Hi, I need a powered glove, really an exoskeleton for the left hand, that opens and closes a weak hand after a stroke. Clinics will use it for exercises, and patients at home for things like picking up an egg or holding a one-litre bottle (1 kg). Plan on 50 a year and at most €1,500 a set for parts and outside work. We're a small instrument workshop: there's no money for moulds, and two people do all the assembly.

On the hand it should weigh under 150 g and stand no more than 25 mm off the skin, and everything worn together must stay under 1 kg. Whatever you take off the hand can go elsewhere on the body if it stands no more than 60 mm off it and bends with it by 20 degrees. A tall man must still reach fully forward: 270 mm from spine to the shoulder's outside, then 810 mm to the wrist. Our reference hand has fingers 17 mm thick and 20 mm apart. Knuckle to middle joint is 52, 56, 47 and 42 mm from index to little finger, and middle to end joint 32, 35, 32 and 31. It should fit digits up to 70 mm round and wrists up to 200 mm.

The three finger joints need 50, 60 and 40 degrees from straight, and open hand to fist should take 3 seconds at most. I want 50 N mm of closing torque at each finger joint, and a thumb that stands up to 5 N at its tip. It should run 2.5 hours on a charge and do 100,000 full fists between overhauls. If the power goes it mustn't drop what it holds, and the patient must be able to cut the drive with the good hand. Use is indoors and dry.

The designer's answer:

**What the hand asks for**

1. **Load cases.** Shared by five digits, the 1 kg bottle puts 2 N on each. In the closed middle finger that acts about 65 mm from the knuckle: 2 × 65 = 130 N mm, to be held but not driven. The drive has to give 50 N mm. The thumb takes 5 N at its tip, 68 mm from the middle of its first gap: 340 N mm.

**Where the weight goes**

2. **Motors on the back.** I estimate the hand unit at 113 g without motors. Two 35 g linear actuators on the hand, less about 13 g of cable ends, would make 170 g against the 150 g allowed. So they sit in a pack, and push-pull cables bring the force to the hand.

3. **Two drives, each for two fingers.** A further drive costs about 115 g: 35 g of actuator and some 80 g of cable. Four drives would bring the set from 868 g to about 1,100 g, and would double the dearest bought parts. One drive moves index and middle finger, the other ring and little finger.

4. **No drive for the thumb.** A third drive would leave under 20 g of the 1 kg. The thumb is a sprung strut on an arm of the housing, standing opposite the fingers. The wearer can bend it further.

**Moving a finger with no room beside it**

5. **Sliding leaf springs instead of side hinges.** Fingers 17 mm thick at 20 mm pitch leave 1.5 mm a side, too little for hinge lugs and pins. A tendon can only pull, so opening would need a second one. I lay steel blades in three layers over each finger. At each gap a bottom blade is pinned in both segments and keeps its length. The drive blade above it is pinned only at its slider and in the fingertip: pushed, it curls the finger; pulled, it straightens it. Short top blades bridge the gaps and back the drive blade against buckling outward.

6. **Lever and stroke.** A segment 8 wide and 6.4 high has room for 4.4 mm between bottom and drive blade. For 60 + 70 + 45 = 175 degrees the stroke is 4.4 × 3.05 + 2.1 for bowing = 15.5 mm. At 6 mm/s that takes 2.6 s.

7. **Force.** A joint needs 50 / 4.4 = 11.4 N, and the finger's own blades take about 1 N half closed. A pair therefore needs 25 N. I expect 63 to 80% of the actuator's force to arrive, so the worst case is 25 / 0.63 = 40 N. A 40 N actuator with a 30 mm stroke just does it. Its lead screw locks with the power off; how much it holds is open.

8. **Blade thickness.** All blades are 301 spring strip. If one finger is held straight, its drive blade can get the pair's whole 32 N. At 4 × 0.18 mm, clamped over about 20 mm, it buckles at 4π² × 369 / 20² = 36 N, a thin margin that needs a test. If the slots' flared mouths leave 24 mm free, it is only 25 N, and the strip must be thicker. At 0.15 mm, even 20 mm would take just 21 N. Rolling the blades to the half-closed curve keeps the drive blade's bending to about 840 MPa, where flat strip would see about 1,300.

9. **Thumb strut.** Its joints give 5 degrees each, about 8 mm at the tip, and then the top blades stand on their pins. The first one carries 340 / 4.45 = 76 N, so it is 0.25 mm thick.

**Joining two fingers to one cable**

10. **Couplers.** The cable acts midway between its two fingers. Each coupler runs on an 8 mm shaft of 100Cr6 in a 15 mm polymer bearing. If only the outer finger resists, it pushes back 10 mm beside and 7.3 mm below the cable, 12.4 mm away in all. Then 32 N × 12.4 mm over the 12 mm still engaged in a fist loads the bearing's ends with about 33 N. A blade sets only the sum of three angles, so a finger that touches first can curl on while its partner closes. Membrane potentiometers under the cap read the couplers, so cable play stays out of the position signal.

11. **Cables.** A tall man's forward reach needs (270 − 99) + 810 − 43 for the rounded corner + 30 for a bent wrist = 968 mm. Housings 1,000 mm long leave 982 mm between fittings. A strap above the elbow guides the cables and keeps the slack behind the shoulder. There an elastic tether, sewn to the shoulder strap, draws them in; they slide in its eye.

**Riding on the back**

12. **Two hinged packs.** Actuators and electronics sit in separate folded frames of 2 mm 5052 aluminium, hinged from −5 to 25 degrees. The thicker pack is 46 mm plus 6.5 mm of feet.

13. **Supply and stop.** The battery holds 7.2 V × 1.7 Ah = 12.2 Wh, or 3.4 h at 3.6 W. A rocker switch on the chest strap cuts the motor supply whatever the controller does. Shunts limit each motor to about 42 N.

**Making 50 a year without moulds**

- Housing, cap, segments, couplers, sliders, hinges: laser-sintered PA12. Blade slots are 0.5 mm high, the least that stays open. Pin seats are drilled in a jig.
- Blades: laser-cut from strip, rolled and blackened. Their edges must be smoothed too: cracks start there, and skin can touch them.
- Actuator mounts, shelf, bridge, battery holder, pack covers: printed in PLA, where there is room for thick walls.
- Frames: laser-cut and bent.
- Cable guides and guide block: milled HDPE, which the terminals slide in.
- Terminals: turned brass C360, soldered to the wire rope. Wipers: turned acetal. Guide shafts: turned, hardened and ground.
- Straps, harness, tether, bottle collar, liners and pads: cut from tape, webbing, elastic, spacer fabric and foam.
- Sensor and driver boards: FR4, etched and soldered.
- Bought: actuators, controller board, battery, bearings, sensors, fittings, spring pins, screws, switches, buckles.

**Assembly and service**

1. Build each digit from the knuckle out: blades, pins, next segment; then the long middle blade, a finger's liners, and the straps.
2. Press the bearings into the housing and screw in the four fingers.
3. Add couplers, shafts, terminals, cable guides and their clip.
4. Slide in the sensor board and fit its lid. Bond in the thumb, snap on the cap and plug in the sensors.
5. In the pack, fit saddle and guide block, then terminals, fittings and clevises. Add actuators, rear mount and pins.
6. Screw down the shelf, with the ribbons on it under their bridge.
7. Hinge on the electronics, connect the leads and close the covers. Fit the harness, tie the cables, and stitch arm strap and tether round them.

To change blades, take off the cap, undo the straps and punch out the pins. A set screw frees each drive blade from its slider; after that, a finger's base is unscrewed from the housing, so that the pins in it can be punched out too. I plan new blades every 150,000 fists.

**Check against the brief**

The changes asked for below aren't yet in the model that follows, above all those to the actuators, for speed and holding force, the cable guides' clip, the finger joints' stops and, if fingers can be that thick, the finger pitch. Its release waits for them, for trials of cable tether and bottle collar, for the other open points below, and for the buyer's answers on torque, flexor tone and finger size.

- Whole set under 1 kg: met, 868 g.
- Hand unit under 150 g: about 113 g estimated, to be weighed.
- Height off the hand, 25 mm: met, 20 mm in the middle and 22 mm toward the edges.
- Packs 60 mm off the back, bending 20 degrees: met, 52.5 mm and 25 degrees. The cables miss it: I estimate that their slack loop, left free, stands 130 to 190 mm out behind the shoulder. It could catch on a door handle, so an elastic tether on the harness draws it toward the back. Unstretched, the tether lets the cables stand 42 + 7 = 49 mm off its strap, but on either side of it the loop may stand out further; height, force and reach have to be tested with it.
- Joint angles, 50, 60 and 40 degrees: missed at worst. The stroke gives 60 + 70 + 45 = 175 degrees, but if middle and end joint run to their stops at 74 and 54, the knuckle gets 47. Together, those stops must come 4 degrees sooner.
- Fist in 3 s: missed at the rated 6 mm/s. The stroke alone takes 2.6 s at rated speed, but cable play and stretch may add 3.6 mm of rod travel, which makes 3.2 s. That asks for 19.1 / 3 = 6.4 mm/s; as the 3.6 mm is a guess, the actuators must close an empty hand at 7 mm/s and still give 40 N, perhaps for more current.
- Closing torque 50 N mm: to be tested half closed, where the sum just comes out with nothing to spare. Missed in a full fist, where the blades take 6 N and about 29 N mm is left. 50 there would take 2 × (11.4 + 6) / 0.63 = 55 N an actuator and stiffer blades, so I ask the buyer: is 29 enough at that end?
- Thumb, 5 N: to be tested. The top blade should buckle at about 120 N if straight, but it is curved, so its bending under 76 N must be worked out first.
- Egg: not shown. The controller ends every grasp at 40 N; a gentler limit must be added and tried on eggs.
- Bottle, 1 kg: missed for a limp hand. Friction alone won't hold it; the wearer must grip too, or a shoulder of the bottle must rest on the digits. So each set has a collar in its box that rests there: a strip of firm foam, 10 mm thick and 30 wide, drawn tight round a one-litre bottle with hook-and-loop tape. It weighs about 15 g, isn't in the model and has still to be tested with a limp hand: upright, it puts about 5 N sideways on index finger and thumb alone.
- Holding without power: missed until a test shows it, as no holding force is known for these actuators. The screws lock, but the hung bottle pushes back with up to 59 N a pair. The actuators must be chosen to hold more than that unpowered; faster ones are easier to push back, so the same type has to pass for speed and for holding.
- Cutting the drive: met by the chest switch. It doesn't open the hand until it is switched on again; if power or controller fails, the straps have to be undone. That is slow with one hand, so a quick release is still missing: the cable guides' clip, which now comes out toward the wrist, must become one that the good hand can pull out upward, even with the bottle's load on it. This has to be worked out, as up to 2 × 59 = 118 N of cable force jams the clip, and a stray tug mustn't free it. With slack in the serial lead, pulling out the clip lets both couplers run back.
- Forward reach: to be tested on people; on paper there are 14 mm to spare.
- Fit: missed for thick fingers. Straps close on 80 mm of digit and 220 mm of wrist, and with the hand open the gaps' middles have the reference hand's joint distances. But a finger 70 mm round is 70 / π = 22 mm thick, and the bases stand 20 mm apart. They need a wider housing, unless the buyer means only the thumb.
- Indoors and dry: nothing is sealed, and the blades lie open.
- Running time 2.5 h: 3.4 h at the estimated average power, to be tested.
- 100,000 fists: to be tested. A full fist stresses the drive blades slightly above their estimated endurance limit, so their life has to be calculated, and that of actuators and cables asked of the makers.
- €1,500: not costed; quotes have to be gathered. Two drives, no moulds, PLA pack parts and a bought controller serve it.

Three more faults stay open. The segments draw back along a finger as it bends; the proximal straps ride 11 to 12 mm in their keepers, but the medial ones only 2 to 6 mm, so they also slide on the skin and need a smooth lining against chafing. Opening is weaker than closing, enough for a relaxed hand but not against strong flexor tone. How much tone must it overcome, I ask the buyer; more force takes thicker bottom blades. And a finger blocked at all three joints stops its partner, takes the pair's whole force and may keep a few degrees more curl in its blades; stiffer ones must prevent that, as a lower current limit would cost closing torque.

design.py (build123d, millimetres) builds the pieces and their assembly, and ends with product, the parts list, where each made piece names the folder of its shop programs. Its other words: bodies: what moves as one, the first standing still; joins: how the copies of a body hold; joints: a tree, each at 0 in the pose drawn; stops: copies that meet at the end of a range; loops: pins that close a linkage; couples: gears, screws, belts and cables; cables: drawn only; order: each copy with the way it comes from, and how far; show: about six seconds of the product at work; stands: false if it is held, hung or bolted down; slings: cloth or cord fast to two bodies; bends: pressed aside as the other moves; limbs: a latch, tab or flap that bends as part of its piece; yearly: how many are made in a year; spec: the ratings, loads, sizes and flows of such a product; drives: what moves each axis; tools: tool points with their payload. Part 1 of 4:

FILE: design.py
"""Hand exoskeleton: three sliding leaf springs over each finger, pushed through two Bowden cables by actuators on the wearer's back. The thumb is a sprung strut."""
import math

from build123d import *


# ---- Hand frame: x toward the fingers, y toward the little finger, z out of the back of the hand; origin under the shell's front edge
HAND_HEIGHT, HAND_PITCH = 215, 55
HAND = Pos(0, 0, HAND_HEIGHT) * Rot(0, -HAND_PITCH, 0)
SIDES = (-1, 1)  # thumb side, little-finger side
PLAY = 0.15  # a side, between printed pieces
PRESS = 0.04  # interference across a pressed seat

# ---- Blades and segments
# Of an actuator's 40 N, cable and coupler leave 25 to 32 N for two fingers. A finger's own blades take 1 N of that half closed, where it grasps, and 6 N in a fist.
# The strip is 1.4310 +C1900 to EN 10151, stress-relieved, which springs back from 1,350 MPa. All blades are rolled to the curve of the half-closed hand.
# Nothing backs a drive blade from below in a gap, so it is thick enough to take a pair's whole force in a finger that is held straight.
# The blades are changed after 150,000 full fists: only pins hold them, which a punch drives out once the straps are undone.
SEGMENT_W, SEGMENT_H, SEGMENT_R = 8, 6.4, 1
BLADE_W, BOTTOM_T, TOP_T, DRIVE_W, DRIVE_T = 6, 0.15, 0.18, 4, 0.18
BOTTOM_Z, SPACING, TOP_Z = 0.9, 4.4, 5.5  # the top blade lies on the drive blade and backs it against buckling
DRIVE_Z = BOTTOM_Z + SPACING
LAYERS = ((BOTTOM_Z, BOTTOM_T), (DRIVE_Z, DRIVE_T), (TOP_Z, TOP_T))
SLOT_H = 0.5  # the least gap that sintered nylon keeps open
UPPER_SLOT_Z, LOWER_MOUTH_R, UPPER_MOUTH_R = 5.1, 20, 40  # at each mouth the slots' floors fall away on these radii
PIN_D, PIN_L, PIN_BORE, PIN_GRIP = 1, 6, 0.6, 0.01  # coiled spring pins, which press on their drilled seats in the nylon
PIN_HOLE, PIN_END, NOTCH_R = 1.05, 1.8, 0.4  # they are free in the blades
PUNCH_D, SOFT_PUNCH_D = 1.3, 2  # ways for punch and pin through what lies beside a seat, in nylon and in fabric
PIN_Y, PIN_Z = (DRIVE_W + PIN_D) / 2 + PLAY, (SEGMENT_H - PIN_L) / 2  # the drive blade runs between each pair
BASE_L, TIP_L = 18, 11
KEY_X, KEY_L, KEY_W, SEAT_H = -9.5, 3, 1.2, 3  # keys of a finger base
EAR_X, EAR_Y, EAR_L, EAR_W, EAR_T, BOSS_R = -15, 6.6, 6, 18.4, 2, 3.2  # its ears, which are screwed down
FORK_L, FORK_W, FORK_Z, FORK_LEAD = 10.5, 6, 4.1, (1, 0.3)  # its grooved fork holds the drive blade's edges, and leaves 5 mm of it free at most
KEEPER_GAP, KEEPER_T, KEEPER_H, KEEPER_POST = 1.2, 1, 4.8, 1.5

# ---- Fingers: MCP, PIP, DIP
GAPS, POSE, SPANS = (14, 16, 10), (23, 33, 28), (60, 70, 45)
MOUTHS, STOP_PINS, ROOT_PINS = (4, 4, 3), (8, 10.5, 4.5), (5, 5, 4)  # length of the mouths at each gap, and the pins behind and before it
BOWING = (0.7, 1.3, 0.1)  # pushed blades bow outward: what that adds to each top blade's slide, and to the stroke
PROXIMAL_L = {"index": 37, "middle": 41, "ring": 32, "little": 27}
MEDIAL_L = {"index": 19, "middle": 22, "ring": 19, "little": 18}
FINGER_PITCH, INNER_Z, OUTER_Z = 20, 1.2, -2.6
INNER_Y, OUTER_Y = FINGER_PITCH / 2, 1.5 * FINGER_PITCH
PROXIMAL_STRAP_X = 15  # behind the segment's front end
STRAP_RIDE = (5, 7)  # a strap rides in its keepers, back as the finger opens and forward as it closes, as far as its segment is long
STROKE = SPACING * math.radians(sum(SPANS)) + sum(BOWING)
BENT = SPACING * math.radians(sum(POSE)) / STROKE  # the share of its stroke that a half-closed finger has used
TRAVEL = (-STROKE * BENT, STROKE * (1 - BENT))
RANGES = [(-max(angle, span * BENT), span - min(angle, span * BENT)) for angle, span in zip(POSE, SPANS)]  # from straight to the whole span, and a few degrees past one of these
BLADE_KNEES, KNEE_RANGE = ((2, 7.5), (6, 9.5)), (-36, 45)

# ---- Thumb: MCP, IP
# It has no drive. Its thicker leaves are rolled to the curve that holds it opposite the fingers, and bring it back there; the wearer can bend it further, with about 1,000 MPa in them at the end.
# In a grasp its tip gives 8 mm. Then the top blades stand on their pins, and the strut is stiff up to 5 N.
THUMB_AT, THUMB_YAW, THUMB_PITCH, THUMB_ROLL = (-43.5, -46.5, -48.5), 17, 65, 150
THUMB_SEAT = Pos(THUMB_AT) * Rot(0, 0, THUMB_YAW) * Rot(0, THUMB_PITCH, 0) * Rot(THUMB_ROLL, 0, 0)
THUMB_GAPS, THUMB_POSE, THUMB_SPANS, THUMB_GIVE = (18, 16), (16, 5), (45, 45), 5
THUMB_RANGES = [(-THUMB_GIVE, span - THUMB_GIVE) for span in THUMB_SPANS]
THUMB_LAYERS, THUMB_BLADE_X = ((1, 0.3), (5.2, 0.15), (5.45, 0.25)), -12  # height and thickness of its leaves; the middle one ends free in the base
THUMB_MOUTHS, THUMB_STOP_PINS, THUMB_ROOT_PINS = (2, 2), (5, 6), (5, 5)
THUMB_BASE_L, THUMB_BLOCK_L, THUMB_SEGMENT_L, THUMB_TIP_L = 22, 14, 24, 19
HEEL_W, HEEL_H = 7, 4.5
THUMB_SLOT_L, POWDER_WELL, PEG_X, PEG_D, PEG_H = 13, 1.5, -8.5, 3, 1.5

# ---- Straps, liners and pad
STRAP_T, STRAP_START, FINGER_STRAP_W, THUMB_STRAP_W, THUMB_STRAP_RIDE, THUMB_TIP_STRAP_X = 0.8, 2.6, 13, 8, (0.5, 0.5), 4.5
PROXIMAL_RING, MEDIAL_RING, THUMB_RING, THUMB_TIP_RING = (9.2, 11.8), (8.6, 10), (7.6, 8.4), (7.8, 6)  # radius, and depth of the centre
FINGER_TAIL, THUMB_TAIL, WRIST_TAIL = 180, 270, 30  # angles at which the tails end; let out, they close on 80 mm of digit and 220 mm of wrist
BAND_T, BAND_W = 1, 16
PALM_X, PALM_Z, PALM_R, PALM_TAIL_Z = -10, -36, 22, -10
WRIST_X, WRIST_W, WRIST_H, WRIST_R = -80, 60, 44, 20
UPPER_ARM_W, UPPER_ARM_R, UPPER_ARM_LAP, CABLE_EYE_FOLD = 104, 48, 120, 2  # the arm strap closes on up to 380 mm
LINER_T, LINER_W, TONGUE_W, MEDIAL_LAP, LINER_ROOT = 1.5, 11, 7.6, 8, 5
PAD_T, PAD_L, PAD_FRONT, PAD_ARC, PAD_NOTCH = 2, 57, 1.5, 48, (13, 7)  # its edge shows between the liners
WRIST_PAD_T, WRIST_PAD_ARC, BRIDGE_W = 4, 50, 8  # a pad on each side of the wrist strap's bridge keeps it 2.2 mm off the skin

# ---- Shell
SHELL_L, SHELL_W, SHELL_H, CAP_L = 91, 84, 18, 56
CROWN_R, SOLE_R, FLOOR_T, WALL_T, REAR_WALL_T, CAP_T, EDGE_R = 114, 90, 1.5, 2.4, 2, 1.8, 1.5
BROW_Z, BROW_R, BROW_SLOPE, BROW_BLEND = 17.6, 90, 9, 12  # the cap falls away toward its front corners
PARTING_Z, SKIRT_Z, SKIRT_L, FRONT_ARCH_Z = 7.8, -1, 28, (3.5, 9)
TAB_X, TAB_L, TAB_T, TAB_SET, TAB_Z = -26, 12, 1, 0.6, -5.4  # the cap's snap tabs hang inside the walls
BARB, BARB_H, BARB_LAND, BARB_PLAY, RELEASE_W = 0.6, 2.4, 0.4, 0.1, 4
LOOP_Y, LOOP_Z, LOOP_R, LOOP_POST = 45.8, 5.4, 1.8, 2
NECK_Z, NECK_R, LOBE_R, LOBE_BLEND, NECK_SOLE_Z, NECK_SLOPE = 17.4, 45, 6.5, 10, -0.3, 6
NECK_SOLE = Pos(-CAP_L, 0, NECK_SOLE_Z) * Rot(0, NECK_SLOPE, 0)
WRIST = NECK_SOLE * Pos((WRIST_X + CAP_L) / math.cos(math.radians(NECK_SLOPE)), 0, 0)
BAY_X, BAY_W, BAY_Z, LID_T, LID_SCREW_Y, LID_SCREW_Z = -66.5, 20.4, (4.2, 15), 1.2, 13.2, 12.8  # room for the sensor board
SENSOR_BOARD, SENSOR_BOARD_T, SENSOR_BOARD_X, SENSOR_BOARD_Z = 22, 0.8, -79.9, 4.5
LEAD_SOCKET, LEAD_SOCKET_H, LEAD_WAY = (-7.2, 6.9), 4.3, (4.6, 3)  # JST SH, three poles; its plug passes the way into the neck
LEAD_Z, LEAD_D, SERIAL_Z, SERIAL_D, SERIAL_PLUG = 3.6, 0.7, 6.8, 3, (7.4, 3.4)

# ---- Thumb arm: it grows out of the side wall, curves round the thumb's web and tapers to the thumb's seat
ARM_ROWS = (  # z, and x, y of the five corners by which its edges are led: rear inside, rear outside, ridge, rim outside, rim inside
    (0, (-57, -37), (-57, -40), (-38, -41), (-14, -39.5), (-14, -37)),
    (-6, (-57, -38), (-57, -41), (-41, -42.5), (-18, -40), (-18, -37.5)),
    (-10, (-57, -39.5), (-56.5, -42.5), (-43, -46), (-30, -41.5), (-31, -39)),
    (-11.5, (-56.5, -40.5), (-55.5, -44.5), (-44, -47.5), (-37.5, -44.5), (-38.5, -40.5)),
    (-16, (-55, -42.5), (-54.5, -47.5), (-45, -52.5), (-41, -49.5), (-43, -44.5)),
    (-21, (-54, -44), (-54, -48.5), (-44, -55), (-40.5, -52.5), (-42.5, -48)),
    (-27, (-53, -44.5), (-54, -49), (-42.5, -56), (-40, -53.5), (-42, -49.5)),
    (-34, (-51, -43.5), (-53.5, -47), (-42, -56), (-39.5, -53), (-41, -49)),
    (-41, (-47.5, -42), (-51, -45), (-41.5, -54), (-39, -51), (-40.5, -48)),
    (-55, (-41, -40), (-44.5, -43), (-41, -50), (-38, -47.5), (-38.5, -44.5)),
)
ARM_ROUND, ARM_END = 1, 3  # it ends this far behind the front of the thumb's base
EYELET, EYELET_R, EYELET_TIP = (-49, -10.8), 1, (-45.5, -9.4)  # a drop-shaped opening in its root

# ---- Couplers and cable ends
CABLE_Y, CABLE_Z, HOUSING_D, STRIPPED_D, WIRE_D = 20, 10, 5, 4, 1.5  # the housing's jacket is stripped where a fitting grips it
SHAFT_Y, SHAFT_Z, SHAFT_D, SHAFT_L, SHAFT_PLAY, SHAFT_BORE, SHAFT_BORE_L, SPIGOT_D, SPIGOT_L = 7, 10, 8, 29, 0.05, 6.5, 25.5, 5, 4
BEARING_X, BEARING_D, BEARING_L, BEARING_WALL = -50.5, 10, 15, 1.2  # its front face; in a fist it still guides 12 mm of the shaft
BUSH_D, BUSH_SEAT, RIB_T, RIB_Z, LEAD_IN = 4.5, 4.6, 1.2, 14.3, 0.4
COUPLER_X, COUPLER_L, COUPLER_Y, COUPLER_TOP, SPIGOT_BOSS = -43, 12, (3, 34.5), 14, (7, 4.8)
SLIDER_W, SLIDER_Z, SLIDER_PIN_D, SLIDER_PIN_H = 8, (1, 7.4), 5, 3
SPUR_L, SPUR_W = 7, 2.3  # a slotted spur carries the blade from the slider into the base's fork
SLIDER_REAR, SLIDER_PIN_X = COUPLER_X + 5, COUPLER_X + 8.5
DOG_X = SLIDER_PIN_X - SLIDER_REAR  # where a drive blade is pinned to its slider, from the rear end of both
RAIL_W, RAIL_PLAY, STOP_D, STOP_PLAY = 3, 0.2, 7.5, 0.1  # a rail under each slider, and the stop of the open hand
DOG_SCREW_D, DOG_SCREW_L, DOG_L, DOG_SEAT, DOG_INSERT = 2, 6, 1, 1.1, (3, 3)  # heat-set insert: outside, length
SENSOR_TILT, SENSOR_W, SENSOR_L, SENSOR_T, SENSOR_PAD, SENSOR_TAIL_W, SENSOR_TAIL_L = 15.5, 11, 36, 0.5, 0.3, 8, 6
SENSOR_PIN, SENSOR_PLUG = (4, 0.6, 0.3), (8, 7.8, 2.6)  # length, width and height
WIPER_X, WIPER_D, WIPER_L, WIPER_DOME_R, WIPER_STEM = 2.4, 2.9, 5.5, 4, (2, 1.5)  # at 1.5 N its acetal dome presses the foil with 38 MPa
WIPER_PROUD, WIPER_BORE, WIPER_FLOOR, WIPER_VENT = 0.8, 3, 1, 1.5  # cap and coupler have 0.3 of play together
SPRING_WIRE, SPRING_D, SPRING_COILS, SPRING_FREE, SPRING_FITTED = 0.3, 2.7, 9, 8, 5.5  # 1.2 to 1.6 N over that play
GUIDE_W, GUIDE_L, GUIDE_X, GUIDE_ROOF, GUIDE_BORE, GUIDE_PLAY = 8, 24.5, -55.5, 2, 3.3, 0.1
CLIP_X, CLIP_T, CLIP_W, CLIP_Z, CLIP_BAR, CLIP_BOSS, CLIP_GROOVE = -62.5, 2, 10, 2.2, 1.8, 6, 1
THREAD_D, THREAD_L, SHANK_L, SOLDER_D, SOLDER_L, TERMINAL_X = 3, 25, 15, 1.6, 10, -28.5  # M3 x 0.5
SHANK_D = 3.2  # 3.5 would not pass the core of the M4 insert, so that no finished cable could be fitted
INSERT_D, INSERT_L, INSERT_TAP_L, INSERT_CORE_L, PORT_D, PORT_L, PORT_PITCH = 5, 8, 9, 10.5, 4, 4, 0.7  # wire insert for the M4 of a 4 mm push-in fitting
FITTING_HEX, FITTING_L, COLLAR_L = 8, 11.5, 1.5
THREAD_RUNOUT, TURNED_EDGE = 1, 0.3
THIN_NUT_H, NUT_H, NUT_HEX = 1.5, 2.4, 5.5
TIE_X, TIE_Z, TIE_D, PACK_TIE_X = -186, 9, 11.5, 290
TIE_W, TIE_T, TIE_HEAD = 2.5, 1, (3.6, 5, 4.7)
SERIAL_TIE_AT, SERIAL_TIE_YAW, SERIAL_TIE_PITCH, SERIAL_TIE_ROLL = (-113, -17.5, 11.5), -14, 7, 150  # the serial lead is tied to the housing on the thumb side
SMALL_SCREW, SMALL_PILOT, SMALL_CLEAR, SMALL_L = 2.2, 1.7, 2.5, 6.5
LARGE_SCREW, LARGE_PILOT, LARGE_L, M3, M3_PITCH, M3_CLEAR, M3_SCREW_L = 2.9, 2.3, 9.5, 3, 0.5, 3.4, 6
CLINCH_HOLE, CLINCH_SHANK, CLINCH_D, CLINCH_H, STUD_L = 4.2, 0.9, 6.3, 1.5, 8  # self-clinching nuts and studs

# ---- Pack frame: x along the actuators toward the cables; origin under the rear end of the actuator frame
FOOT, HEAD_H, NUT_SEAT, SOCKET_D = 6.5, 2.4, 3.3, 9  # hinges, screw heads and sunk nuts under the frames
PACK_AT = (150, -260)
PACK = Pos(*PACK_AT, FOOT) * Rot(0, 0, 180)
SHEET_T, SHEET_R, FLANGE_H, COVER_T, COVER_SCREW_Z = 2, 2, 14, 1.8, 8.5
DRIVE_PACK_L, DRIVE_PACK_W, DRIVE_PACK_H = 175, 79, 26
FRAME_L, FRAME_W = 171, 75
DRIVE_COVER_SCREWS = (36, 135)
ACTUATOR_PITCH, ROD_Z = 15.5, 10
CHANNELS = [k * ACTUATOR_PITCH for k in (0.5, -0.5)]  # one actuator a cable: index and middle, ring and little
MOUNT_WINDOWS = 4  # the inner two take the actuators' eyes, the outer two lighten the mount
EYE_X, EYE_D, EYE_W, CASE_X, CASE_L, CASE_W, CASE_H, TUBE_W, ACTUATOR_L, ROD_D = 7, 4, 8, 12, 37, 15, 18, 12, 74, 9
ROD_EYE_X, ROD_L, ROD_TONGUE = 99, 40, 3.9
CLEVIS_W, CLEVIS_GAP, CLEVIS_NOSE, CLEVIS_FORK, CLEVIS_L = 8, 4, 5, 7, 15
PACK_TERMINAL_X = 108
REAR_MOUNT_X, MOUNT_W, MOUNT_H, EYE_PIN_L, EYE_PIN_SEAT = -7, 66, 17, 22, 4.1  # the pins stand between frame and cover, and pull out by hand
CHEEK_L, CHEEK_H, CHEEK_T, CHEEK_Y, CASE_SEAM_X, CASE_SEAM = 40, 9, 1.8, 17.5, 27, 0.3
SADDLE_X, SADDLE_L, SADDLE_W, SADDLE_FOOT_X, BRIDGE_H, BRIDGE_SCREW_Y, SHELF_L, SHELF_T = 62, 14, 70.6, 80, 6, 32.3, 40, 1.6
SADDLE_Z, SHELF_WINDOW, SHELF_RIB, BRIDGE_EAR_T, BRIDGE_SCREW_L = ROD_Z + TUBE_W / 2, (8, 19), 4, 2, 9.5
BRIDGE_SCREWS = [(SADDLE_X + SADDLE_L / 2, side * BRIDGE_SCREW_Y, SADDLE_Z) for side in SIDES]
BLOCK_L, BLOCK_H, BLOCK_R = 40, 16, 3
BLOCK_X = FRAME_L - BLOCK_L
BLOCK_SCREWS = [(BLOCK_X + x, side * ACTUATOR_PITCH) for x in (8, BLOCK_L - 10) for side in SIDES]
MOUNT_SCREWS = [(x, side * ACTUATOR_PITCH) for x in (EYE_X, SADDLE_FOOT_X) for side in SIDES]
TRUSS_BAYS, TRUSS_Y, TRUSS_WEB = ((22, 52), (88, 126)), 22, 3
CORE_D, CORE_PITCH, RIBBON_WAY, RIBBON_Y, RIBBON_R, RIBBON_RECESS = 0.9, 0.95, 3, 4.5, 2.8, (15, 11, 1.5)  # each ribbon passes beside its actuator's pin and turns in the cover's end
SLEEVE_D, SLEEVE_X, SLEEVE_Z, SLEEVE_SPARE = 9, 92, (19, 36), 15  # the spare length slides out of the electronics pack as the hinges bend
RIBBON_BOW_AT, RIBBON_BOW_R = (105, -15), 7  # the ribbons' slack for the hinges lies in a bow on the shelf

# ---- Cables: they come down from the hand, run straight, and turn through a half circle to the pack
CABLE_L = 1000  # each housing, for a full forward reach; wire ropes and serial lead follow it
CABLE_DROP_L, CABLE_LANDING_X, CABLE_SEAT = 206, -200, 4  # length and end of the way down; a housing ends this far before its fitting's foot
CABLE_LEVEL, CABLE_BEND_R = FOOT + ROD_Z, -PACK_AT[1] / 2
CABLE_STRAIGHTS = CABLE_L - CABLE_DROP_L - math.pi * CABLE_BEND_R
CABLE_BEND_X = (CABLE_LANDING_X + PACK_AT[0] - FRAME_L - CABLE_SEAT - CABLE_STRAIGHTS) / 2

# ---- Electronics pack, beside the actuator pack and centred on it
BOX_W, BOX_L, BOX_H, PACK_GAP = 83, 114, 46, 18
BOX_AT = (FRAME_L / 2, -(DRIVE_PACK_W + BOX_L) / 2 - PACK_GAP)
BOX = PACK * Pos(*BOX_AT, 0)
TRAY_W, TRAY_L, BOX_COVER_SCREW_Y = 79, 110, 49.5
MEGA_L, MEGA_W, BOARD_T, MEGA_AT = 101.6, 53.3, 1.6, (16, -50)  # outline, holes and sockets of the Arduino Mega 2560
MEGA_HOLES = ((14, 2.54), (66.04, 35.56), (96.52, 2.54))
MEGA_SOCKETS = {"power": (27.94, 2.54), "analogue low": (50.8, 2.54), "analogue high": (73.66, 2.54),
                "pwm high": (23.88, 50.8), "pwm low": (45.72, 50.8), "serial": (68.58, 50.8)}  # first of eight pins
PIN_PITCH, SOCKET_H, USB_Y, JACK_Y = 2.54, 8.5, 38.1, 7.6
POST_M, POST_L, POST_AF, POST_DEPTH = 3, 10, 5.5, 5.0
SPACER_M, SPACER_PITCH, SPACER_L, SPACER_STUD, SPACER_AF, SPACER_DEPTH = 3, 0.5, 12, 6, 5.5, 6
SHIELD_EDGE = 1.2  # the driver board is wider than the controller, for its screw holes
MEGA = Pos(*MEGA_AT, SHEET_T + POST_L) * Rot(0, 0, 90)
SHIELD = MEGA * Pos(0, 0, BOARD_T + SPACER_L)
MOTOR_SOCKETS = [(74, y) for y in (17, 10)]
SERIAL_SOCKET, BATTERY_SOCKET, SWITCH_SOCKET, CHARGE_SOCKET, STOP_SOCKET = (32, 45.5), (5, 17.5), (5, 26.5), (22.3, 2.8), (82, 45.5)  # their tails stay clear of the controller's USB shell and jack
BOARD_TIE_AT, BOARD_TIE_HOLE = (97.5, 11), 3  # a tie through two holes holds the serial and stop leads on the driver board
PLUG_PITCH, PLUG_H, WIRE_LEAD_D = 2, 6, 1.3  # JST PH, with 24 AWG wires
BATTERY_W, BATTERY_L, BATTERY_H, BATTERY_AT = 18.4, 68, 37, (27, -2)
HOLDER_WALL, HOLDER_FLOOR, HOLDER_END, HOLDER_CHEEK, HOLDER_CHEEK_H, HOLDER_STOP_H = 1, 2, 9, 22, 21, 12
HOLDER_SCREWS = [(BATTERY_AT[0], BATTERY_AT[1] + side * (BATTERY_L + HOLDER_END) / 2) for side in SIDES]
SWITCH_X, SWITCH_Z, SWITCH_CUT = 27, 30, (13.5, 8.5)  # cuts the battery off
CHARGE_X, CHARGE_Z, CHARGE_THREAD, CHARGE_HOLE, CHARGE_L = -31, 36, 8, 8.2, 13  # barrel socket 5.5 x 2.1 with an M8 x 1 thread
SPARE_L, SPARE_Z, SWITCH_LOOP, CHARGE_LOOP = 32, 41, (5, -10.5, 0), (-22, 13, 12)  # loops of their 130 and 160 mm wires: x out, x back, y of the turn

# ---- Hinges and harness
LINK_X, LINK_W, LINK_STUD, LINK_END = 27, 20, 5, 7.5
LINK_ENDS = (-28, BOX_AT[1] + 47)  # y of the studs in the two frames
HINGE_Y, HINGE_Z, HINGE_RANGE = -(DRIVE_PACK_W + PACK_GAP) / 2, 1, (-5, 25)  # a positive angle follows a rounded back
KNUCKLE_R, KNUCKLE_W, KNUCKLE_PLAY, HINGE_PIN_D, HINGE_BORE, HINGE_NOSE = 4.5, 5, 0.3, 3, 3.1, (7.5, 3)
WEB_W, WEB_T, WEB_LAP, WEB_TAIL = 20, 1.2, 20, 45  # sewn laps, and the tail by which the lower strap is pulled through its buckle
WEB_Z = WEB_W / 2 + 0.5
EYE_POST_D, EYE_HEAD_D, EYE_HEAD_H, POST_REACH, EYE_PLATE_W, EYE_STUDS = 7, 12, 3, 19, 14, (0, -12)
UPPER_EYE, LOWER_EYE = (64.5, -28), (30, BOX_AT[1] - 24)  # first stud of each eye, x from the middle of the packs
HARNESS_X, HARNESS_R, BUCKLE_Y, BUCKLE_BARS, BAR_D, BUCKLE_T = 300, 30, -110, 18, 4, 3.3  # each loop goes round a shoulder
TETHER_X, TETHER_LAP = 320, 18  # an elastic tether behind the left shoulder, and its sewn ends
ROCKER_X, ROCKER_HOLE, ROCKER_DEPTH, ROCKER_TABS, ROCKER_TAB_L = -250, 20, 14, 7, 8  # the stop switch lies on the chest
POD_D, POD_H, POD_L, STITCH_D, STITCH_PITCH, STOP_LEAD_D = 26, 27, 40, 1.5, 5, 3  # its pod is sewn on the strap
POD_LEAD_Z, POD_TIE_X = POD_H - ROCKER_DEPTH - ROCKER_TAB_L, 7.5  # a tie on the lead stops against the pod's wall

FROM_REAR = (Align.MIN, Align.CENTER, Align.MIN)
FROM_FRONT = (Align.MAX, Align.CENTER, Align.MIN)
TRAILING = (Align.MAX, Align.CENTER, Align.CENTER)
STANDING = (Align.CENTER, Align.CENTER, Align.MIN)
HANGING = (Align.CENTER, Align.CENTER, Align.MAX)
CUT = Mode.SUBTRACT
FORWARD, BACKWARD, FLIPPED = Rot(0, 90, 0), Rot(0, -90, 0), Rot(180, 0, 0)  # z turned to +x, to -x, to -z
ACROSS = Rot(0, 0, 90)


# ---- Strips: a run is a flat length, or (angle, radius) of a bend; a positive angle curls it down
def step(run):
    if not isinstance(run, tuple):
        return Pos(run, 0, 0)
    angle, radius = run
    centre = -math.copysign(radius, angle)
    return Pos(0, 0, centre) * Rot(0, angle, 0) * Pos(0, 0, -centre)


def end_of(runs):
    at = Location()
    for run in runs:
        at *= step(run)
    return at


def side_view(runs, thickness, start=Location()):
    def edge_point(at, side):
        point = (at * Pos(0, 0, side * thickness / 2)).position
        return point.X, point.Z

    with BuildSketch(Plane.XZ) as view:
        with BuildLine():
            at = start
            Line(edge_point(at, -1), edge_point(at, 1))
            for run in runs:
                for side in SIDES:
                    if isinstance(run, tuple):
                        ThreePointArc(edge_point(at, side), edge_point(at * step((run[0] / 2, run[1])), side), edge_point(at * step(run), side))
                    else:
                        Line(edge_point(at, side), edge_point(at * step(run), side))
                at = at * step(run)
            Line(edge_point(at, -1), edge_point(at, 1))
        make_face()
    return view.sketch


def wrapped(*wheels):
    """Start and runs of a band laid round wheels (x, z, radius). A positive radius is passed clockwise; the two ends have radius 0."""
    ways, flats = [], []
    for (x0, z0, r0), (x1, z1, r1) in zip(wheels, wheels[1:]):
        apart = math.hypot(x1 - x0, z1 - z0)
        ways.append(math.degrees(math.atan2(z1 - z0, x1 - x0) + math.asin((r1 - r0) / apart)))
        flats.append(math.sqrt(apart**2 - (r1 - r0) ** 2))
    runs = [flats[0]]
    for before, after, flat, (_, _, radius) in zip(ways, ways[1:], flats[1:], wheels[1:]):
        runs += [((before - after) % math.copysign(360, radius), abs(radius)), flat]
    return Pos(wheels[0][0], 0, wheels[0][1]) * Rot(0, -ways[0], 0), runs


def band(path, width, thickness):
    start, runs = path
    with BuildPart() as strip:
        extrude(side_view(runs, thickness, start), amount=width / 2, both=True)
    return strip.part


class Digit:
    """A chain of segments. Joint k lies in the gap between fronts[k] and rears[k]; each place is on a segment's underside."""

    def __init__(self, name, base, lengths, gaps, pose, ranges, mouths, stop_pins, root_pins, layers, blade_x, bowing=(0, 0)):
        self.name, self.lengths, self.gaps, self.pose, self.ranges = name, lengths, gaps, pose, ranges
        self.mouths, self.stop_pins, self.root_pins, self.blade_x, self.bowing = mouths, stop_pins, root_pins, blade_x, bowing
        (self.bottom_z, self.bottom_t), (self.middle_z, self.middle_t), (self.top_z, self.top_t) = layers
        self.joints = range(len(gaps))
        self.fronts, self.rears = [base], []
        for k in self.joints:
            self.rears.append(self.fronts[k] * Pos(-mouths[k], 0, self.bottom_z) * step(self.bend(k, self.bottom_z)) * Pos(-mouths[k], 0, -self.bottom_z))
            self.fronts.append(self.rears[k] * Pos(lengths[k], 0, 0))

    def bend(self, k, z):
        """The bend of a layer at height z, through gap k and its two mouths. The bottom blade keeps its length."""
        return self.pose[k], (self.gaps[k] + 2 * self.mouths[k]) / math.radians(self.pose[k]) + z - self.bottom_z

    def pivot(self, k):
        angle, radius = self.bend(k, self.bottom_z)
        return self.fronts[k] * Pos(radius * math.tan(math.radians(angle / 2)) - self.mouths[k], 0, self.bottom_z)

    def lap(self, k, pins):
        """The flat end of a blade that is pinned beside gap k."""
        return pins[k] + PIN_END - self.mouths[k]

    def bottom_runs(self, k):
        return [self.lap(k, self.stop_pins), self.bend(k, self.bottom_z), self.lap(k, self.root_pins)]

    def top_slide(self, k):
        """How far top blade k slides into its pocket, and out of it."""
        return [abs(math.radians(angle)) * (self.top_z - self.bottom_z) + bow for angle, bow in zip(self.ranges[k], (0, self.bowing[k]))]

    def top_runs(self, k):
        return [self.lap(k, self.stop_pins) + self.top_slide(k)[1], self.bend(k, self.top_z), self.lap(k, self.root_pins)]

    def middle_runs(self):
        runs = []
        for k, length, mouth in zip(self.joints, (-self.blade_x, *self.lengths), (0, *self.mouths)):
            runs += [length - mouth - self.mouths[k], self.bend(k, self.middle_z)]
        return runs + [self.lap(-1, self.root_pins)]

    def pins(self, n):
        """The pins of segment n, the base being 0: a pair at each gap, but in the tip one pin through all three blades."""
        if n == len(self.gaps):
            return [(self.root_pins[-1], 0)]
        rows = (self.root_pins[n - 1], self.lengths[n - 1] - self.stop_pins[n]) if n else (-self.stop_pins[0],)
        return [(x, side * PIN_Y) for x in rows for side in SIDES]


def finger(name, y, z):
    return Digit(name, HAND * Pos(0, y, z), (PROXIMAL_L[name], MEDIAL_L[name], TIP_L), GAPS, POSE, RANGES, MOUTHS, STOP_PINS, ROOT_PINS, LAYERS, SLIDER_REAR, BOWING)


INDEX, MIDDLE = finger("index", -OUTER_Y, OUTER_Z), finger("middle", -INNER_Y, INNER_Z)
RING, LITTLE = finger("ring", INNER_Y, INNER_Z), finger("little", OUTER_Y, OUTER_Z)
THUMB = Digit("thumb", HAND * THUMB_SEAT, (THUMB_SEGMENT_L, THUMB_TIP_L), THUMB_GAPS, THUMB_POSE, THUMB_RANGES, THUMB_MOUTHS, THUMB_STOP_PINS, THUMB_ROOT_PINS, THUMB_LAYERS, THUMB_BLADE_X)
FINGERS = (INDEX, MIDDLE, RING, LITTLE)
DIGITS = (*FINGERS, THUMB)
SLIDER_FRONT = -BASE_L - TRAVEL[1]  # closing, the sliders stop on the finger bases
STOP_X = COUPLER_X - THIN_NUT_H + TRAVEL[0] - STOP_PLAY  # opening, each coupler's rear nut stops on the housing


def on_crown(x, side, depth):
    """A place on the line of a position sensor, at a depth under the cap's outside."""
    return Pos(x, 0, SHELL_H - CROWN_R) * Rot(-side * SENSOR_TILT, 0, 0) * Pos(0, 0, CROWN_R - depth)


def sensor_plug_place(side):
    return on_crown(-CAP_L - SENSOR_TAIL_L, side, CAP_T + SENSOR_PAD + SENSOR_T / 2)


def arch(crown, radius, mode):
    with Locations((0, crown - radius)):
        Circle(radius, mode=mode)


# ---- Segments
def segment_section():
    with BuildSketch(Plane.YZ) as section:
        Rectangle(SEGMENT_W, SEGMENT_H, align=(Align.CENTER, Align.MIN))
        fillet(section.vertices().group_by(Axis.Y)[-1], SEGMENT_R)
        fillet(section.vertices().group_by(Axis.Y)[0], SEGMENT_R / 2)
    return section.sketch


def blade_slots(rear, front, rear_mouth, front_mouth):
    """The slot of the bottom blades and that of the two upper layers, seen from the side."""
    with BuildSketch(Plane.XZ) as slots:
        for floor, radius in ((BOTTOM_Z - BOTTOM_T / 2, LOWER_MOUTH_R), (UPPER_SLOT_Z, UPPER_MOUTH_R)):
            with Locations((rear, floor)):
                Rectangle(front - rear, SLOT_H, align=Align.MIN)
            for end, mouth in ((rear, rear_mouth), (front, -front_mouth)):
                if mouth:
                    lip = (end, floor - radius + math.sqrt(radius**2 - mouth**2))
                    with BuildLine():
                        Polyline(lip, (end, floor + SLOT_H), (end + mouth, floor))
                        TangentArc((end + mouth, floor), lip, tangent=(-mouth, 0))
                    make_face()
    return slots.sketch


def pin_seats(digit, n):
    with Locations(digit.pins(n)):
        Hole(PIN_D / 2)


def keeper_slot(length, strap_x, strap_w, ride=STRAP_RIDE):
    """Rear and front end of the slot in which a strap rides."""
    return max(strap_x - strap_w / 2 - ride[0], KEEPER_POST), min(strap_x + strap_w / 2 + ride[1], length - KEEPER_POST)


def proximal_slot(digit):
    return keeper_slot(digit.lengths[0], digit.lengths[0] - PROXIMAL_STRAP_X, FINGER_STRAP_W)


def strapped_segment(digit, n, rear, front):
    """A segment with a keeper on each side, through which its strap goes over the top."""
    length, slot, middle = digit.lengths[n - 1], front - rear, (rear + front) / 2
    with BuildPart() as segment:
        extrude(segment_section(), amount=length)
        with BuildSketch(Plane.XY.offset(SEGMENT_R / 2)):
            with Locations((middle, 0)):
                RectangleRounded(slot + 2 * KEEPER_POST, SEGMENT_W + 2 * (KEEPER_GAP + KEEPER_T), SEGMENT_R)
            with Locations([(middle, side * (SEGMENT_W + KEEPER_GAP) / 2) for side in SIDES]):
                Rectangle(slot, KEEPER_GAP, mode=CUT)
        extrude(amount=KEEPER_H - SEGMENT_R / 2)
        extrude(blade_slots(0, length, digit.mouths[n - 1], digit.mouths[n]), amount=BLADE_W / 2 + PLAY, both=True, mode=CUT)
        pin_seats(digit, n)
    return segment.part


def proximal_segment(digit):
    return strapped_segment(digit, 1, *proximal_slot(digit))


def medial_segment(digit):
    return strapped_segment(digit, 2, *keeper_slot(digit.lengths[1], digit.lengths[1] / 2, FINGER_STRAP_W))


def tip_segment(digit):
    length = digit.lengths[-1]
    with BuildPart() as tip:
        with BuildSketch():
            with BuildLine():
                nose = length - SEGMENT_W / 2
                Polyline((nose, SEGMENT_W / 2), (0, SEGMENT_W / 2), (0, -SEGMENT_W / 2), (nose, -SEGMENT_W / 2))
                ThreePointArc((nose, -SEGMENT_W / 2), (length, 0), (nose, SEGMENT_W / 2))
            make_face()
        extrude(amount=SEGMENT_H)
        fillet(tip.edges().group_by(Axis.Z)[-1].filter_by(lambda edge: edge.center().X > 0.1), SEGMENT_R)
        extrude(blade_slots(0, digit.root_pins[-1] + PIN_END + 2 * PLAY, digit.mouths[-1], 0), amount=BLADE_W / 2 + PLAY, both=True, mode=CUT)
        pin_seats(digit, len(digit.gaps))
    return tip.part


def make_finger_base():
    with BuildPart() as base:
        extrude(segment_section(), amount=-BASE_L)
        with Locations((KEY_X, 0, 0)):
            Box(KEY_L, SEGMENT_W + 2 * KEY_W, SEAT_H, align=STANDING)
        with BuildSketch(Plane.XY.offset(SEGMENT_H)):
            with Locations((EAR_X, 0)):
                RectangleRounded(EAR_L, EAR_W, 2 * SEGMENT_R)
                with GridLocations(0, 2 * EAR_Y, 1, 2):
                    Circle(SMALL_CLEAR / 2, mode=CUT)
        extrude(amount=-EAR_T)
        with BuildSketch(Plane.XZ):  # fork, tapered where the slider runs onto it
            end, (taper, drop) = -BASE_L - FORK_L, FORK_LEAD
            Polygon((-BASE_L, FORK_Z), (-BASE_L, SEGMENT_H), (end + taper, SEGMENT_H), (end, SEGMENT_H - drop), (end, FORK_Z + drop), (end + taper, FORK_Z), align=None)
        extrude(amount=FORK_W / 2, both=True)
        with Locations((-BASE_L, 0, UPPER_SLOT_Z)):
            Box(FORK_L, DRIVE_W + 2 * PLAY, SLOT_H, align=FROM_FRONT, mode=CUT)
        with Locations((SPUR_L + 2 * PLAY - BASE_L, 0, FORK_Z - 2 * RAIL_PLAY)):  # the slider's spur runs in this slit
            Box(FORK_L + SPUR_L + 2 * PLAY, SPUR_W + 2 * RAIL_PLAY, SEGMENT_H, align=FROM_FRONT, mode=CUT)
        extrude(blade_slots(-BASE_L, 0, 0, MOUTHS[0]), amount=BLADE_W / 2 + PLAY, both=True, mode=CUT)
        pin_seats(INDEX, 0)
    return base.part


def make_thumb_base():
    with BuildPart() as base:
        with BuildSketch():  # low, round heel
            with Locations((-THUMB_BASE_L / 2 - SEGMENT_R, 0)):
                SlotOverall(THUMB_BASE_L - 2 * SEGMENT_R, HEEL_W)
        extrude(amount=HEEL_H)
        fillet(base.edges().group_by(Axis.Z)[-1], SEGMENT_R)
        extrude(segment_section(), amount=-THUMB_BLOCK_L)
        with Locations((PEG_X, 0, 0)):  # a peg places it on the arm
            Cylinder(PEG_D / 2 - PLAY, PEG_H, align=HANGING)
        chamfer(base.edges().sort_by(Axis.Z)[0], LEAD_IN)
        extrude(blade_slots(-THUMB_SLOT_L, 0, 0, THUMB_MOUTHS[0]), amount=BLADE_W / 2 + PLAY, both=True, mode=CUT)
        with Locations((-THUMB_SLOT_L, 0, 0)):  # the powder runs out of the slots' blind ends underneath
            Box(POWDER_WELL, DRIVE_W, UPPER_SLOT_Z + SLOT_H, align=FROM_REAR, mode=CUT)
        pin_seats(THUMB, 0)
    return base.part


def make_index_proximal_segment():
    return proximal_segment(INDEX)


def make_middle_proximal_segment():
    return proximal_segment(MIDDLE)


def make_ring_proximal_segment():
    return proximal_segment(RING)


def make_little_proximal_segment():
    return proximal_segment(LITTLE)


def make_medial_segment():  # index and ring
    return medial_segment(INDEX)


def make_long_medial_segment():
    return medial_segment(MIDDLE)


def make_short_medial_segment():
    return medial_segment(LITTLE)


def make_thumb_segment():
    return strapped_segment(THUMB, 1, *keeper_slot(THUMB_SEGMENT_L, THUMB_SEGMENT_L / 2, THUMB_STRAP_W, THUMB_STRAP_RIDE))


def make_fingertip():
    return tip_segment(INDEX)


def make_thumb_tip():
    return tip_segment(THUMB)


# ---- Blades, as they curve in the half-closed hand and when free
def pin_hole(x):
    with BuildSketch() as hole:
        with Locations((x, 0)):
            Circle(PIN_HOLE / 2)
    return hole.sketch


def pin_notches(x, slide=0):
    """Notches in both edges, for a pair of pins. Long ones let a top blade slide, and their ends are the joint's stops."""
    with BuildSketch() as notches:
        with Locations([(x + slide / 2, side * BLADE_W / 2) for side in SIDES]):
            RectangleRounded(slide + PIN_HOLE, BLADE_W - DRIVE_W, NOTCH_R)
    return notches.sketch


def root_cut(digit, k):
    return pin_hole(-PIN_END) if k == digit.joints[-1] else pin_notches(-PIN_END)


# A pattern is a blade's runs, width and thickness, and what is cut out at its rear end and at its front end
def bottom_pattern(digit, k):
    return digit.bottom_runs(k), BLADE_W, digit.bottom_t, pin_notches(PIN_END), root_cut(digit, k)


def top_pattern(digit, k):
    return digit.top_runs(k), BLADE_W, digit.top_t, pin_notches(PIN_END, sum(digit.top_slide(k))), root_cut(digit, k)


def drive_pattern(digit):
    return digit.middle_runs(), DRIVE_W, digit.middle_t, pin_hole(DOG_X), pin_hole(-PIN_END)


def thumb_middle_pattern():
    return THUMB.middle_runs(), DRIVE_W, THUMB.middle_t, None, pin_hole(-PIN_END)


def pierced_strip(runs, width, thickness, rear, front):
    with BuildPart() as strip:
        extrude(side_view(runs, thickness), amount=width / 2, both=True)
        for cut in filter(None, (rear, end_of(runs) * front)):
            extrude(cut, amount=PIN_D, both=True, mode=CUT)
    return strip.part


def bottom_blade(digit, k):
    return pierced_strip(*bottom_pattern(digit, k))


def top_blade(digit, k):
    return pierced_strip(*top_pattern(digit, k))


def drive_blade(digit):
    return pierced_strip(*drive_pattern(digit))


def make_mcp_bottom_blade():
    return bottom_blade(INDEX, 0)


def make_pip_bottom_blade():
    return bottom_blade(INDEX, 1)


def make_dip_bottom_blade():
    return bottom_blade(INDEX, 2)


def make_thumb_mcp_bottom_blade():
    return bottom_blade(THUMB, 0)


def make_thumb_ip_bottom_blade():
    return bottom_blade(THUMB, 1)


def make_mcp_top_blade():
    return top_blade(INDEX, 0)


def make_pip_top_blade():
    return top_blade(INDEX, 1)


def make_dip_top_blade():
    return top_blade(INDEX, 2)


def make_thumb_mcp_top_blade():
    return top_blade(THUMB, 0)


def make_thumb_ip_top_blade():
    return top_blade(THUMB, 1)


def make_index_drive_blade():
    return drive_blade(INDEX)


def make_middle_drive_blade():
    return drive_blade(MIDDLE)


def make_ring_drive_blade():
    return drive_blade(RING)


def make_little_drive_blade():
    return drive_blade(LITTLE)


def make_thumb_middle_blade():
    return pierced_strip(*thumb_middle_pattern())


# ---- Sliders: the dog point of a set screw passes through each finger's drive blade; backed out, it frees the finger
SLIDER_MOUTH = (DOG_X, 0, SLIDER_Z[1] + SLIDER_PIN_H)


def make_blade_slider():
    length, (bottom, top) = SLIDER_FRONT - SLIDER_REAR, SLIDER_Z
    with BuildPart() as slider:
        with Locations((0, 0, bottom)):
            Box(length, SLIDER_W, top - bottom, align=FROM_REAR)
        with Locations(SLIDER_MOUTH):
            Cylinder(SLIDER_PIN_D / 2, SLIDER_PIN_H, align=HANGING)
        chamfer(slider.edges().group_by(Axis.Z)[-1], 0.3)
        with Locations((0, 0, FORK_Z - RAIL_PLAY)):  # a way for the fork on each side of the spur
            height = SEGMENT_H - FORK_Z + 2 * RAIL_PLAY
            Box(length, FORK_W + 2 * RAIL_PLAY, height, align=FROM_REAR, mode=CUT)
            Box(length + SPUR_L, SPUR_W, height, align=FROM_REAR)
        with Locations((0, 0, DRIVE_Z - DRIVE_T / 2)):
            Box(length + SPUR_L, DRIVE_W, SLOT_H, align=FROM_REAR, mode=CUT)
        with Locations(SLIDER_MOUTH):
            Hole(DOG_INSERT[0] / 2, SLIDER_MOUTH[2] - DRIVE_Z)
            Hole(DOG_SEAT / 2)
    return slider.part

# ---- Straps of back-to-back hook-and-loop tape; each tail grips the turn under it
def ring_path(ring, tail, keepers=True):
    radius, depth = ring
    corner, side = SEGMENT_R + STRAP_T / 2, (SEGMENT_W + STRAP_T) / 2 + 0.1
    top, lap = SEGMENT_H + STRAP_T / 2, STRAP_T + 0.1
    edge = side - corner + (0 if keepers else 0.3)
    waist = [[(way * (side + 2), -1, -2)] * keepers for way in (1, -1)]
    keeper = [(SEGMENT_W / 2 + KEEPER_GAP + KEEPER_T / 2, KEEPER_H - KEEPER_T / 2, corner)] * keepers
    end = (Pos(0, 0, -depth) * Rot(0, tail, 0) * Pos(1, 0, radius + lap)).position
    return wrapped((-STRAP_START, top, 0), (edge, top - corner, corner), *waist[0], (0, -depth, radius), *waist[1], (-edge, top + lap - corner, corner),
                   (edge, top - corner, corner + lap), *keeper, (0, -depth, radius + lap), (end.X, end.Z, 0))


def palm_path():
    turn = LOOP_R + BAND_T / 2 + 0.05
    side = LOOP_Y - turn
    tail, corner = side + BAND_T + 0.2, (side - PALM_R, PALM_Z + PALM_R)
    return wrapped((-tail, PALM_TAIL_Z, 0), (-LOOP_Y, LOOP_Z, turn), (-corner[0], corner[1], -PALM_R), (*corner, -PALM_R), (LOOP_Y, LOOP_Z, turn), (tail, PALM_TAIL_Z, 0))


def wrist_path():
    x, upper, lower, lap = WRIST_W / 2 - WRIST_R, -BAND_T / 2 - WRIST_R, WRIST_R - WRIST_H, BAND_T + 0.1
    start, runs = wrapped((x - 2, lower - WRIST_R + lap, 0), (-x, lower + lap, WRIST_R), (-x, upper, WRIST_R), (x, upper, WRIST_R), (x, lower, WRIST_R), (-x, lower - WRIST_R, 0))
    return start, runs + [(90, WRIST_R + lap), upper - lower - lap, (WRIST_TAIL, WRIST_R + lap), 2]


def arm_strap_path():
    """Round the arm above the elbow. The cables slide in its eye, which is stitched at the neck, so their slack stays behind the shoulder."""
    eye, fold, lap = (TIE_D + BAND_T) / 2, CABLE_EYE_FOLD, BAND_T + 0.1
    x, z, neck = UPPER_ARM_W / 2 - UPPER_ARM_R, eye + 2 * fold + UPPER_ARM_R, fold + lap / 2
    start, end = ((Pos(-x, 0, z) * Rot(0, side * UPPER_ARM_LAP / 2, 0) * Pos(-radius, 0, 2 * side)).position for side, radius in ((1, UPPER_ARM_R), (-1, UPPER_ARM_R + lap)))
    return wrapped((start.X, start.Z, 0), (-x, z, -UPPER_ARM_R), (-neck, eye + fold, fold), (0, 0, -eye), (neck, eye + fold, fold),
                   (x, z, -UPPER_ARM_R), (-x, z, -UPPER_ARM_R - lap), (end.X, end.Z, 0))


def make_proximal_strap():
    return band(ring_path(PROXIMAL_RING, FINGER_TAIL), FINGER_STRAP_W, STRAP_T)


def make_medial_strap():
    return band(ring_path(MEDIAL_RING, FINGER_TAIL), FINGER_STRAP_W, STRAP_T)


def make_thumb_strap():
    return band(ring_path(THUMB_RING, THUMB_TAIL), THUMB_STRAP_W, STRAP_T)


def make_thumb_tip_strap():
    with BuildPart() as strap:
        add(band(ring_path(THUMB_TIP_RING, THUMB_TAIL, keepers=False), THUMB_STRAP_W, STRAP_T))
        with Locations((0, THUMB_ROOT_PINS[-1] - THUMB_TIP_STRAP_X, SEGMENT_H)):  # its glued end leaves the tip's pin free
            Cylinder(SOFT_PUNCH_D / 2, STRAP_T, align=STANDING, mode=CUT)
    return strap.part


def make_palm_strap():
    return band(palm_path(), BAND_W, BAND_T)


def make_wrist_strap():
    return band(wrist_path(), BAND_W, BAND_T)


def make_arm_strap():
    return band(arm_strap_path(), BAND_W, BAND_T)


# ---- Liners keep the blades off the skin; a narrow tongue leaves each strap its way in the keepers
LINERS = {  # joint, flat before it, flat after it, and how far from the gap a tongue begins on each of these
    "MCP liner": (0, LINER_ROOT, PROXIMAL_L["index"] - PROXIMAL_STRAP_X - 1, None, proximal_slot(INDEX)[0]),
    "Short MCP liner": (0, LINER_ROOT, PROXIMAL_L["little"] - PROXIMAL_STRAP_X - 1, None, proximal_slot(LITTLE)[0]),
    "PIP liner": (1, PROXIMAL_STRAP_X - 1, MEDIAL_LAP, KEEPER_POST, KEEPER_POST),
    "DIP liner": (2, MEDIAL_LAP, TIP_L - 1, KEEPER_POST, None),
}


def liner_runs(name):
    k, before, after = LINERS[name][:3]
    angle, radius = INDEX.bend(k, -LINER_T / 2)
    return [before, (angle, radius - MOUTHS[k] / math.tan(math.radians(angle / 2))), after]


def liner_cuts(name):
    """What is cut out of a liner at its start and at its end: the sides of a tongue, and a way for each pin that it would cover."""
    k, before, after, *shoulders = LINERS[name]
    rows = [(before - STOP_PINS[k], INDEX.pins(k)[-2:]), (ROOT_PINS[k] - after, INDEX.pins(k + 1)[:2])]
    cuts = []
    for flat, shoulder, (x, pins) in zip((before, after), shoulders, rows):
        with BuildSketch() as cut:
            with Locations([(x, y) for _, y in pins]):
                Circle(SOFT_PUNCH_D / 2)
            if shoulder:
                with GridLocations(0, LINER_W, 1, 2):
                    Rectangle(2 * (flat - shoulder), LINER_W - TONGUE_W)
                    with Locations((x, 0)):
                        Rectangle(SOFT_PUNCH_D, LINER_W - 2 * PIN_Y)
        cuts.append(cut.sketch)
    return cuts


def liner(name):
    return pierced_strip(liner_runs(name), LINER_W, LINER_T, *liner_cuts(name))


def make_mcp_liner():
    return liner("MCP liner")


def make_short_mcp_liner():
    return liner("Short MCP liner")


def make_pip_liner():
    return liner("PIP liner")


def make_dip_liner():
    return liner("DIP liner")


def pad_path():
    radius, end = SOLE_R - PAD_T / 2, PAD_T
    return Pos(0, 0, -PAD_T / 2) * step((PAD_ARC / 2, radius)).inverse() * Pos(-end, 0, 0), [end, (PAD_ARC, radius), end]


def pad_notches():
    """Angles on the sole at which the liners cross the pad's front edge."""
    return [side * math.degrees(math.asin(y / SOLE_R)) for y in (INNER_Y, OUTER_Y) for side in SIDES]


def make_shell_pad():
    with BuildPart() as pad:
        add(band(pad_path(), PAD_L, PAD_T))
        with Locations([Pos(0, -PAD_L / 2, -SOLE_R) * Rot(0, angle, 0) * Pos(0, 0, SOLE_R) for angle in pad_notches()]):
            Box(PAD_NOTCH[0], 2 * PAD_NOTCH[1], 3 * PAD_T, mode=CUT)
    return pad.part


def wrist_pad_path():
    start, depth = BRIDGE_W / 2 + 2 * PLAY, (BAND_T + WRIST_PAD_T) / 2
    return Pos(start, 0, -BAND_T / 2 - depth), [WRIST_W / 2 - WRIST_R - start, (WRIST_PAD_ARC, WRIST_R - depth)]


def make_wrist_pad():
    return band(wrist_pad_path(), BAND_W, WRIST_PAD_T)


# ---- Shell
def guide_section(grow=0):
    with BuildSketch(Plane.YZ) as section:
        Rectangle(GUIDE_W + 2 * grow, GUIDE_W + 2 * grow)
        chamfer(section.vertices().group_by(Axis.Y)[-1], GUIDE_ROOF)
    return section.sketch


def clip_section(grow=0):
    """The clip that locks both cable guides, seen along the neck."""
    top = CABLE_Z + GUIDE_W / 2 - GUIDE_ROOF
    with BuildSketch(Plane.YZ.offset(CLIP_X)) as comb:
        with Locations((0, CLIP_Z + CLIP_BAR + grow)):
            Rectangle(2 * (CABLE_Y + grow) + CLIP_W, CLIP_BAR + grow, align=(Align.CENTER, Align.MAX))
        with Locations([(side * CABLE_Y, top + grow) for side in SIDES]):
            Rectangle(CLIP_W + 2 * grow, top + grow - CLIP_Z, align=(Align.CENTER, Align.MAX))
            Rectangle(GUIDE_W + 2 * (PLAY - CLIP_GROOVE), GUIDE_W - GUIDE_ROOF + PLAY, align=(Align.CENTER, Align.MAX), mode=Mode.PRIVATE if grow else CUT)
    return comb.sketch


def neck_body():
    """The solid wrist end of the housing: a crowned middle, blended into two round lobes."""
    with BuildPart() as neck:
        with BuildSketch(Plane.YZ.offset(-CAP_L)) as section:
            Rectangle(2 * CABLE_Y, 2 * SHELL_H)
            arch(NECK_Z, NECK_R, Mode.INTERSECT)
            with Locations((0, CABLE_Z)):
                Rectangle(2 * (CABLE_Y + LOBE_R), SHELL_H, align=(Align.CENTER, Align.MAX))
            with Locations([(side * CABLE_Y, CABLE_Z) for side in SIDES]):
                Circle(LOBE_R)
            fillet(section.vertices().filter_by(lambda corner: CABLE_Y - LOBE_R < abs(corner.X) < CABLE_Y), LOBE_BLEND)
        extrude(amount=CAP_L - SHELL_L)
        split(bisect_by=Plane(NECK_SOLE))
        sole = neck.faces().sort_by(Axis.Z)[0]
        fillet(sole.edges().filter_by(lambda edge: abs(edge.center().Y) > CABLE_Y), 2 * EDGE_R)
    return neck.part


def arm_sections(steps=3):
    """Corners of the arm's sections, on parabolas that round the course of its rows."""
    rows = [[Vector(x, y, z) for x, y in corners] for z, *corners in ARM_ROWS]
    for k in range(steps * (len(rows) - 2) + 1):
        n = min(k // steps, len(rows) - 3)
        t = k / steps - n
        yield [b + (a - b) * (1 - t) ** 2 / 2 + (c - b) * t**2 / 2 for a, b, c in zip(*rows[n:n + 3])]


def thumb_arm():
    with BuildPart() as arm:
        for corners in arm_sections():
            with BuildSketch(Plane.XY.offset(corners[0].Z)):
                with BuildLine():
                    for k in range(len(corners)):
                        before, corner, after = (Vector(corners[k - n].X, corners[k - n].Y) for n in (2, 1, 0))
                        back, on = ((other - corner).normalized() * ARM_ROUND for other in (before, after))
                        Bezier(corner + back, corner, corner + on)
                        Line(corner + on, after - on)
                make_face()
        loft()
        split(bisect_by=Plane.YZ.offset(-CAP_L))  # flush with the rear wall and with the side wall's inside
        split(bisect_by=Plane.XZ.offset(SHELL_W / 2 - WALL_T))
        split(bisect_by=Plane(THUMB_SEAT * Pos(-ARM_END, 0, 0) * BACKWARD))
        fillet(arm.faces().sort_by(Axis.Z)[0].edges(), ARM_ROUND / 2)
        with BuildSketch(Plane(THUMB_SEAT)):  # rebate for the thumb's base
            with Locations((-THUMB_BASE_L - PLAY, SEGMENT_W / 2 + PLAY)):
                RectangleRounded(2 * THUMB_BASE_L, 2 * SEGMENT_W, HEEL_W / 2, align=(Align.MIN, Align.MAX))
        extrude(amount=SEGMENT_H, mode=CUT)
        with Locations(THUMB_SEAT):
            with Locations((PEG_X, 0)):
                Hole(PEG_D / 2, PEG_H + PLAY)
            with Locations(THUMB.pins(0)):  # the pins are driven out through these
                Hole(PUNCH_D / 2, SEGMENT_H)
    return arm.part
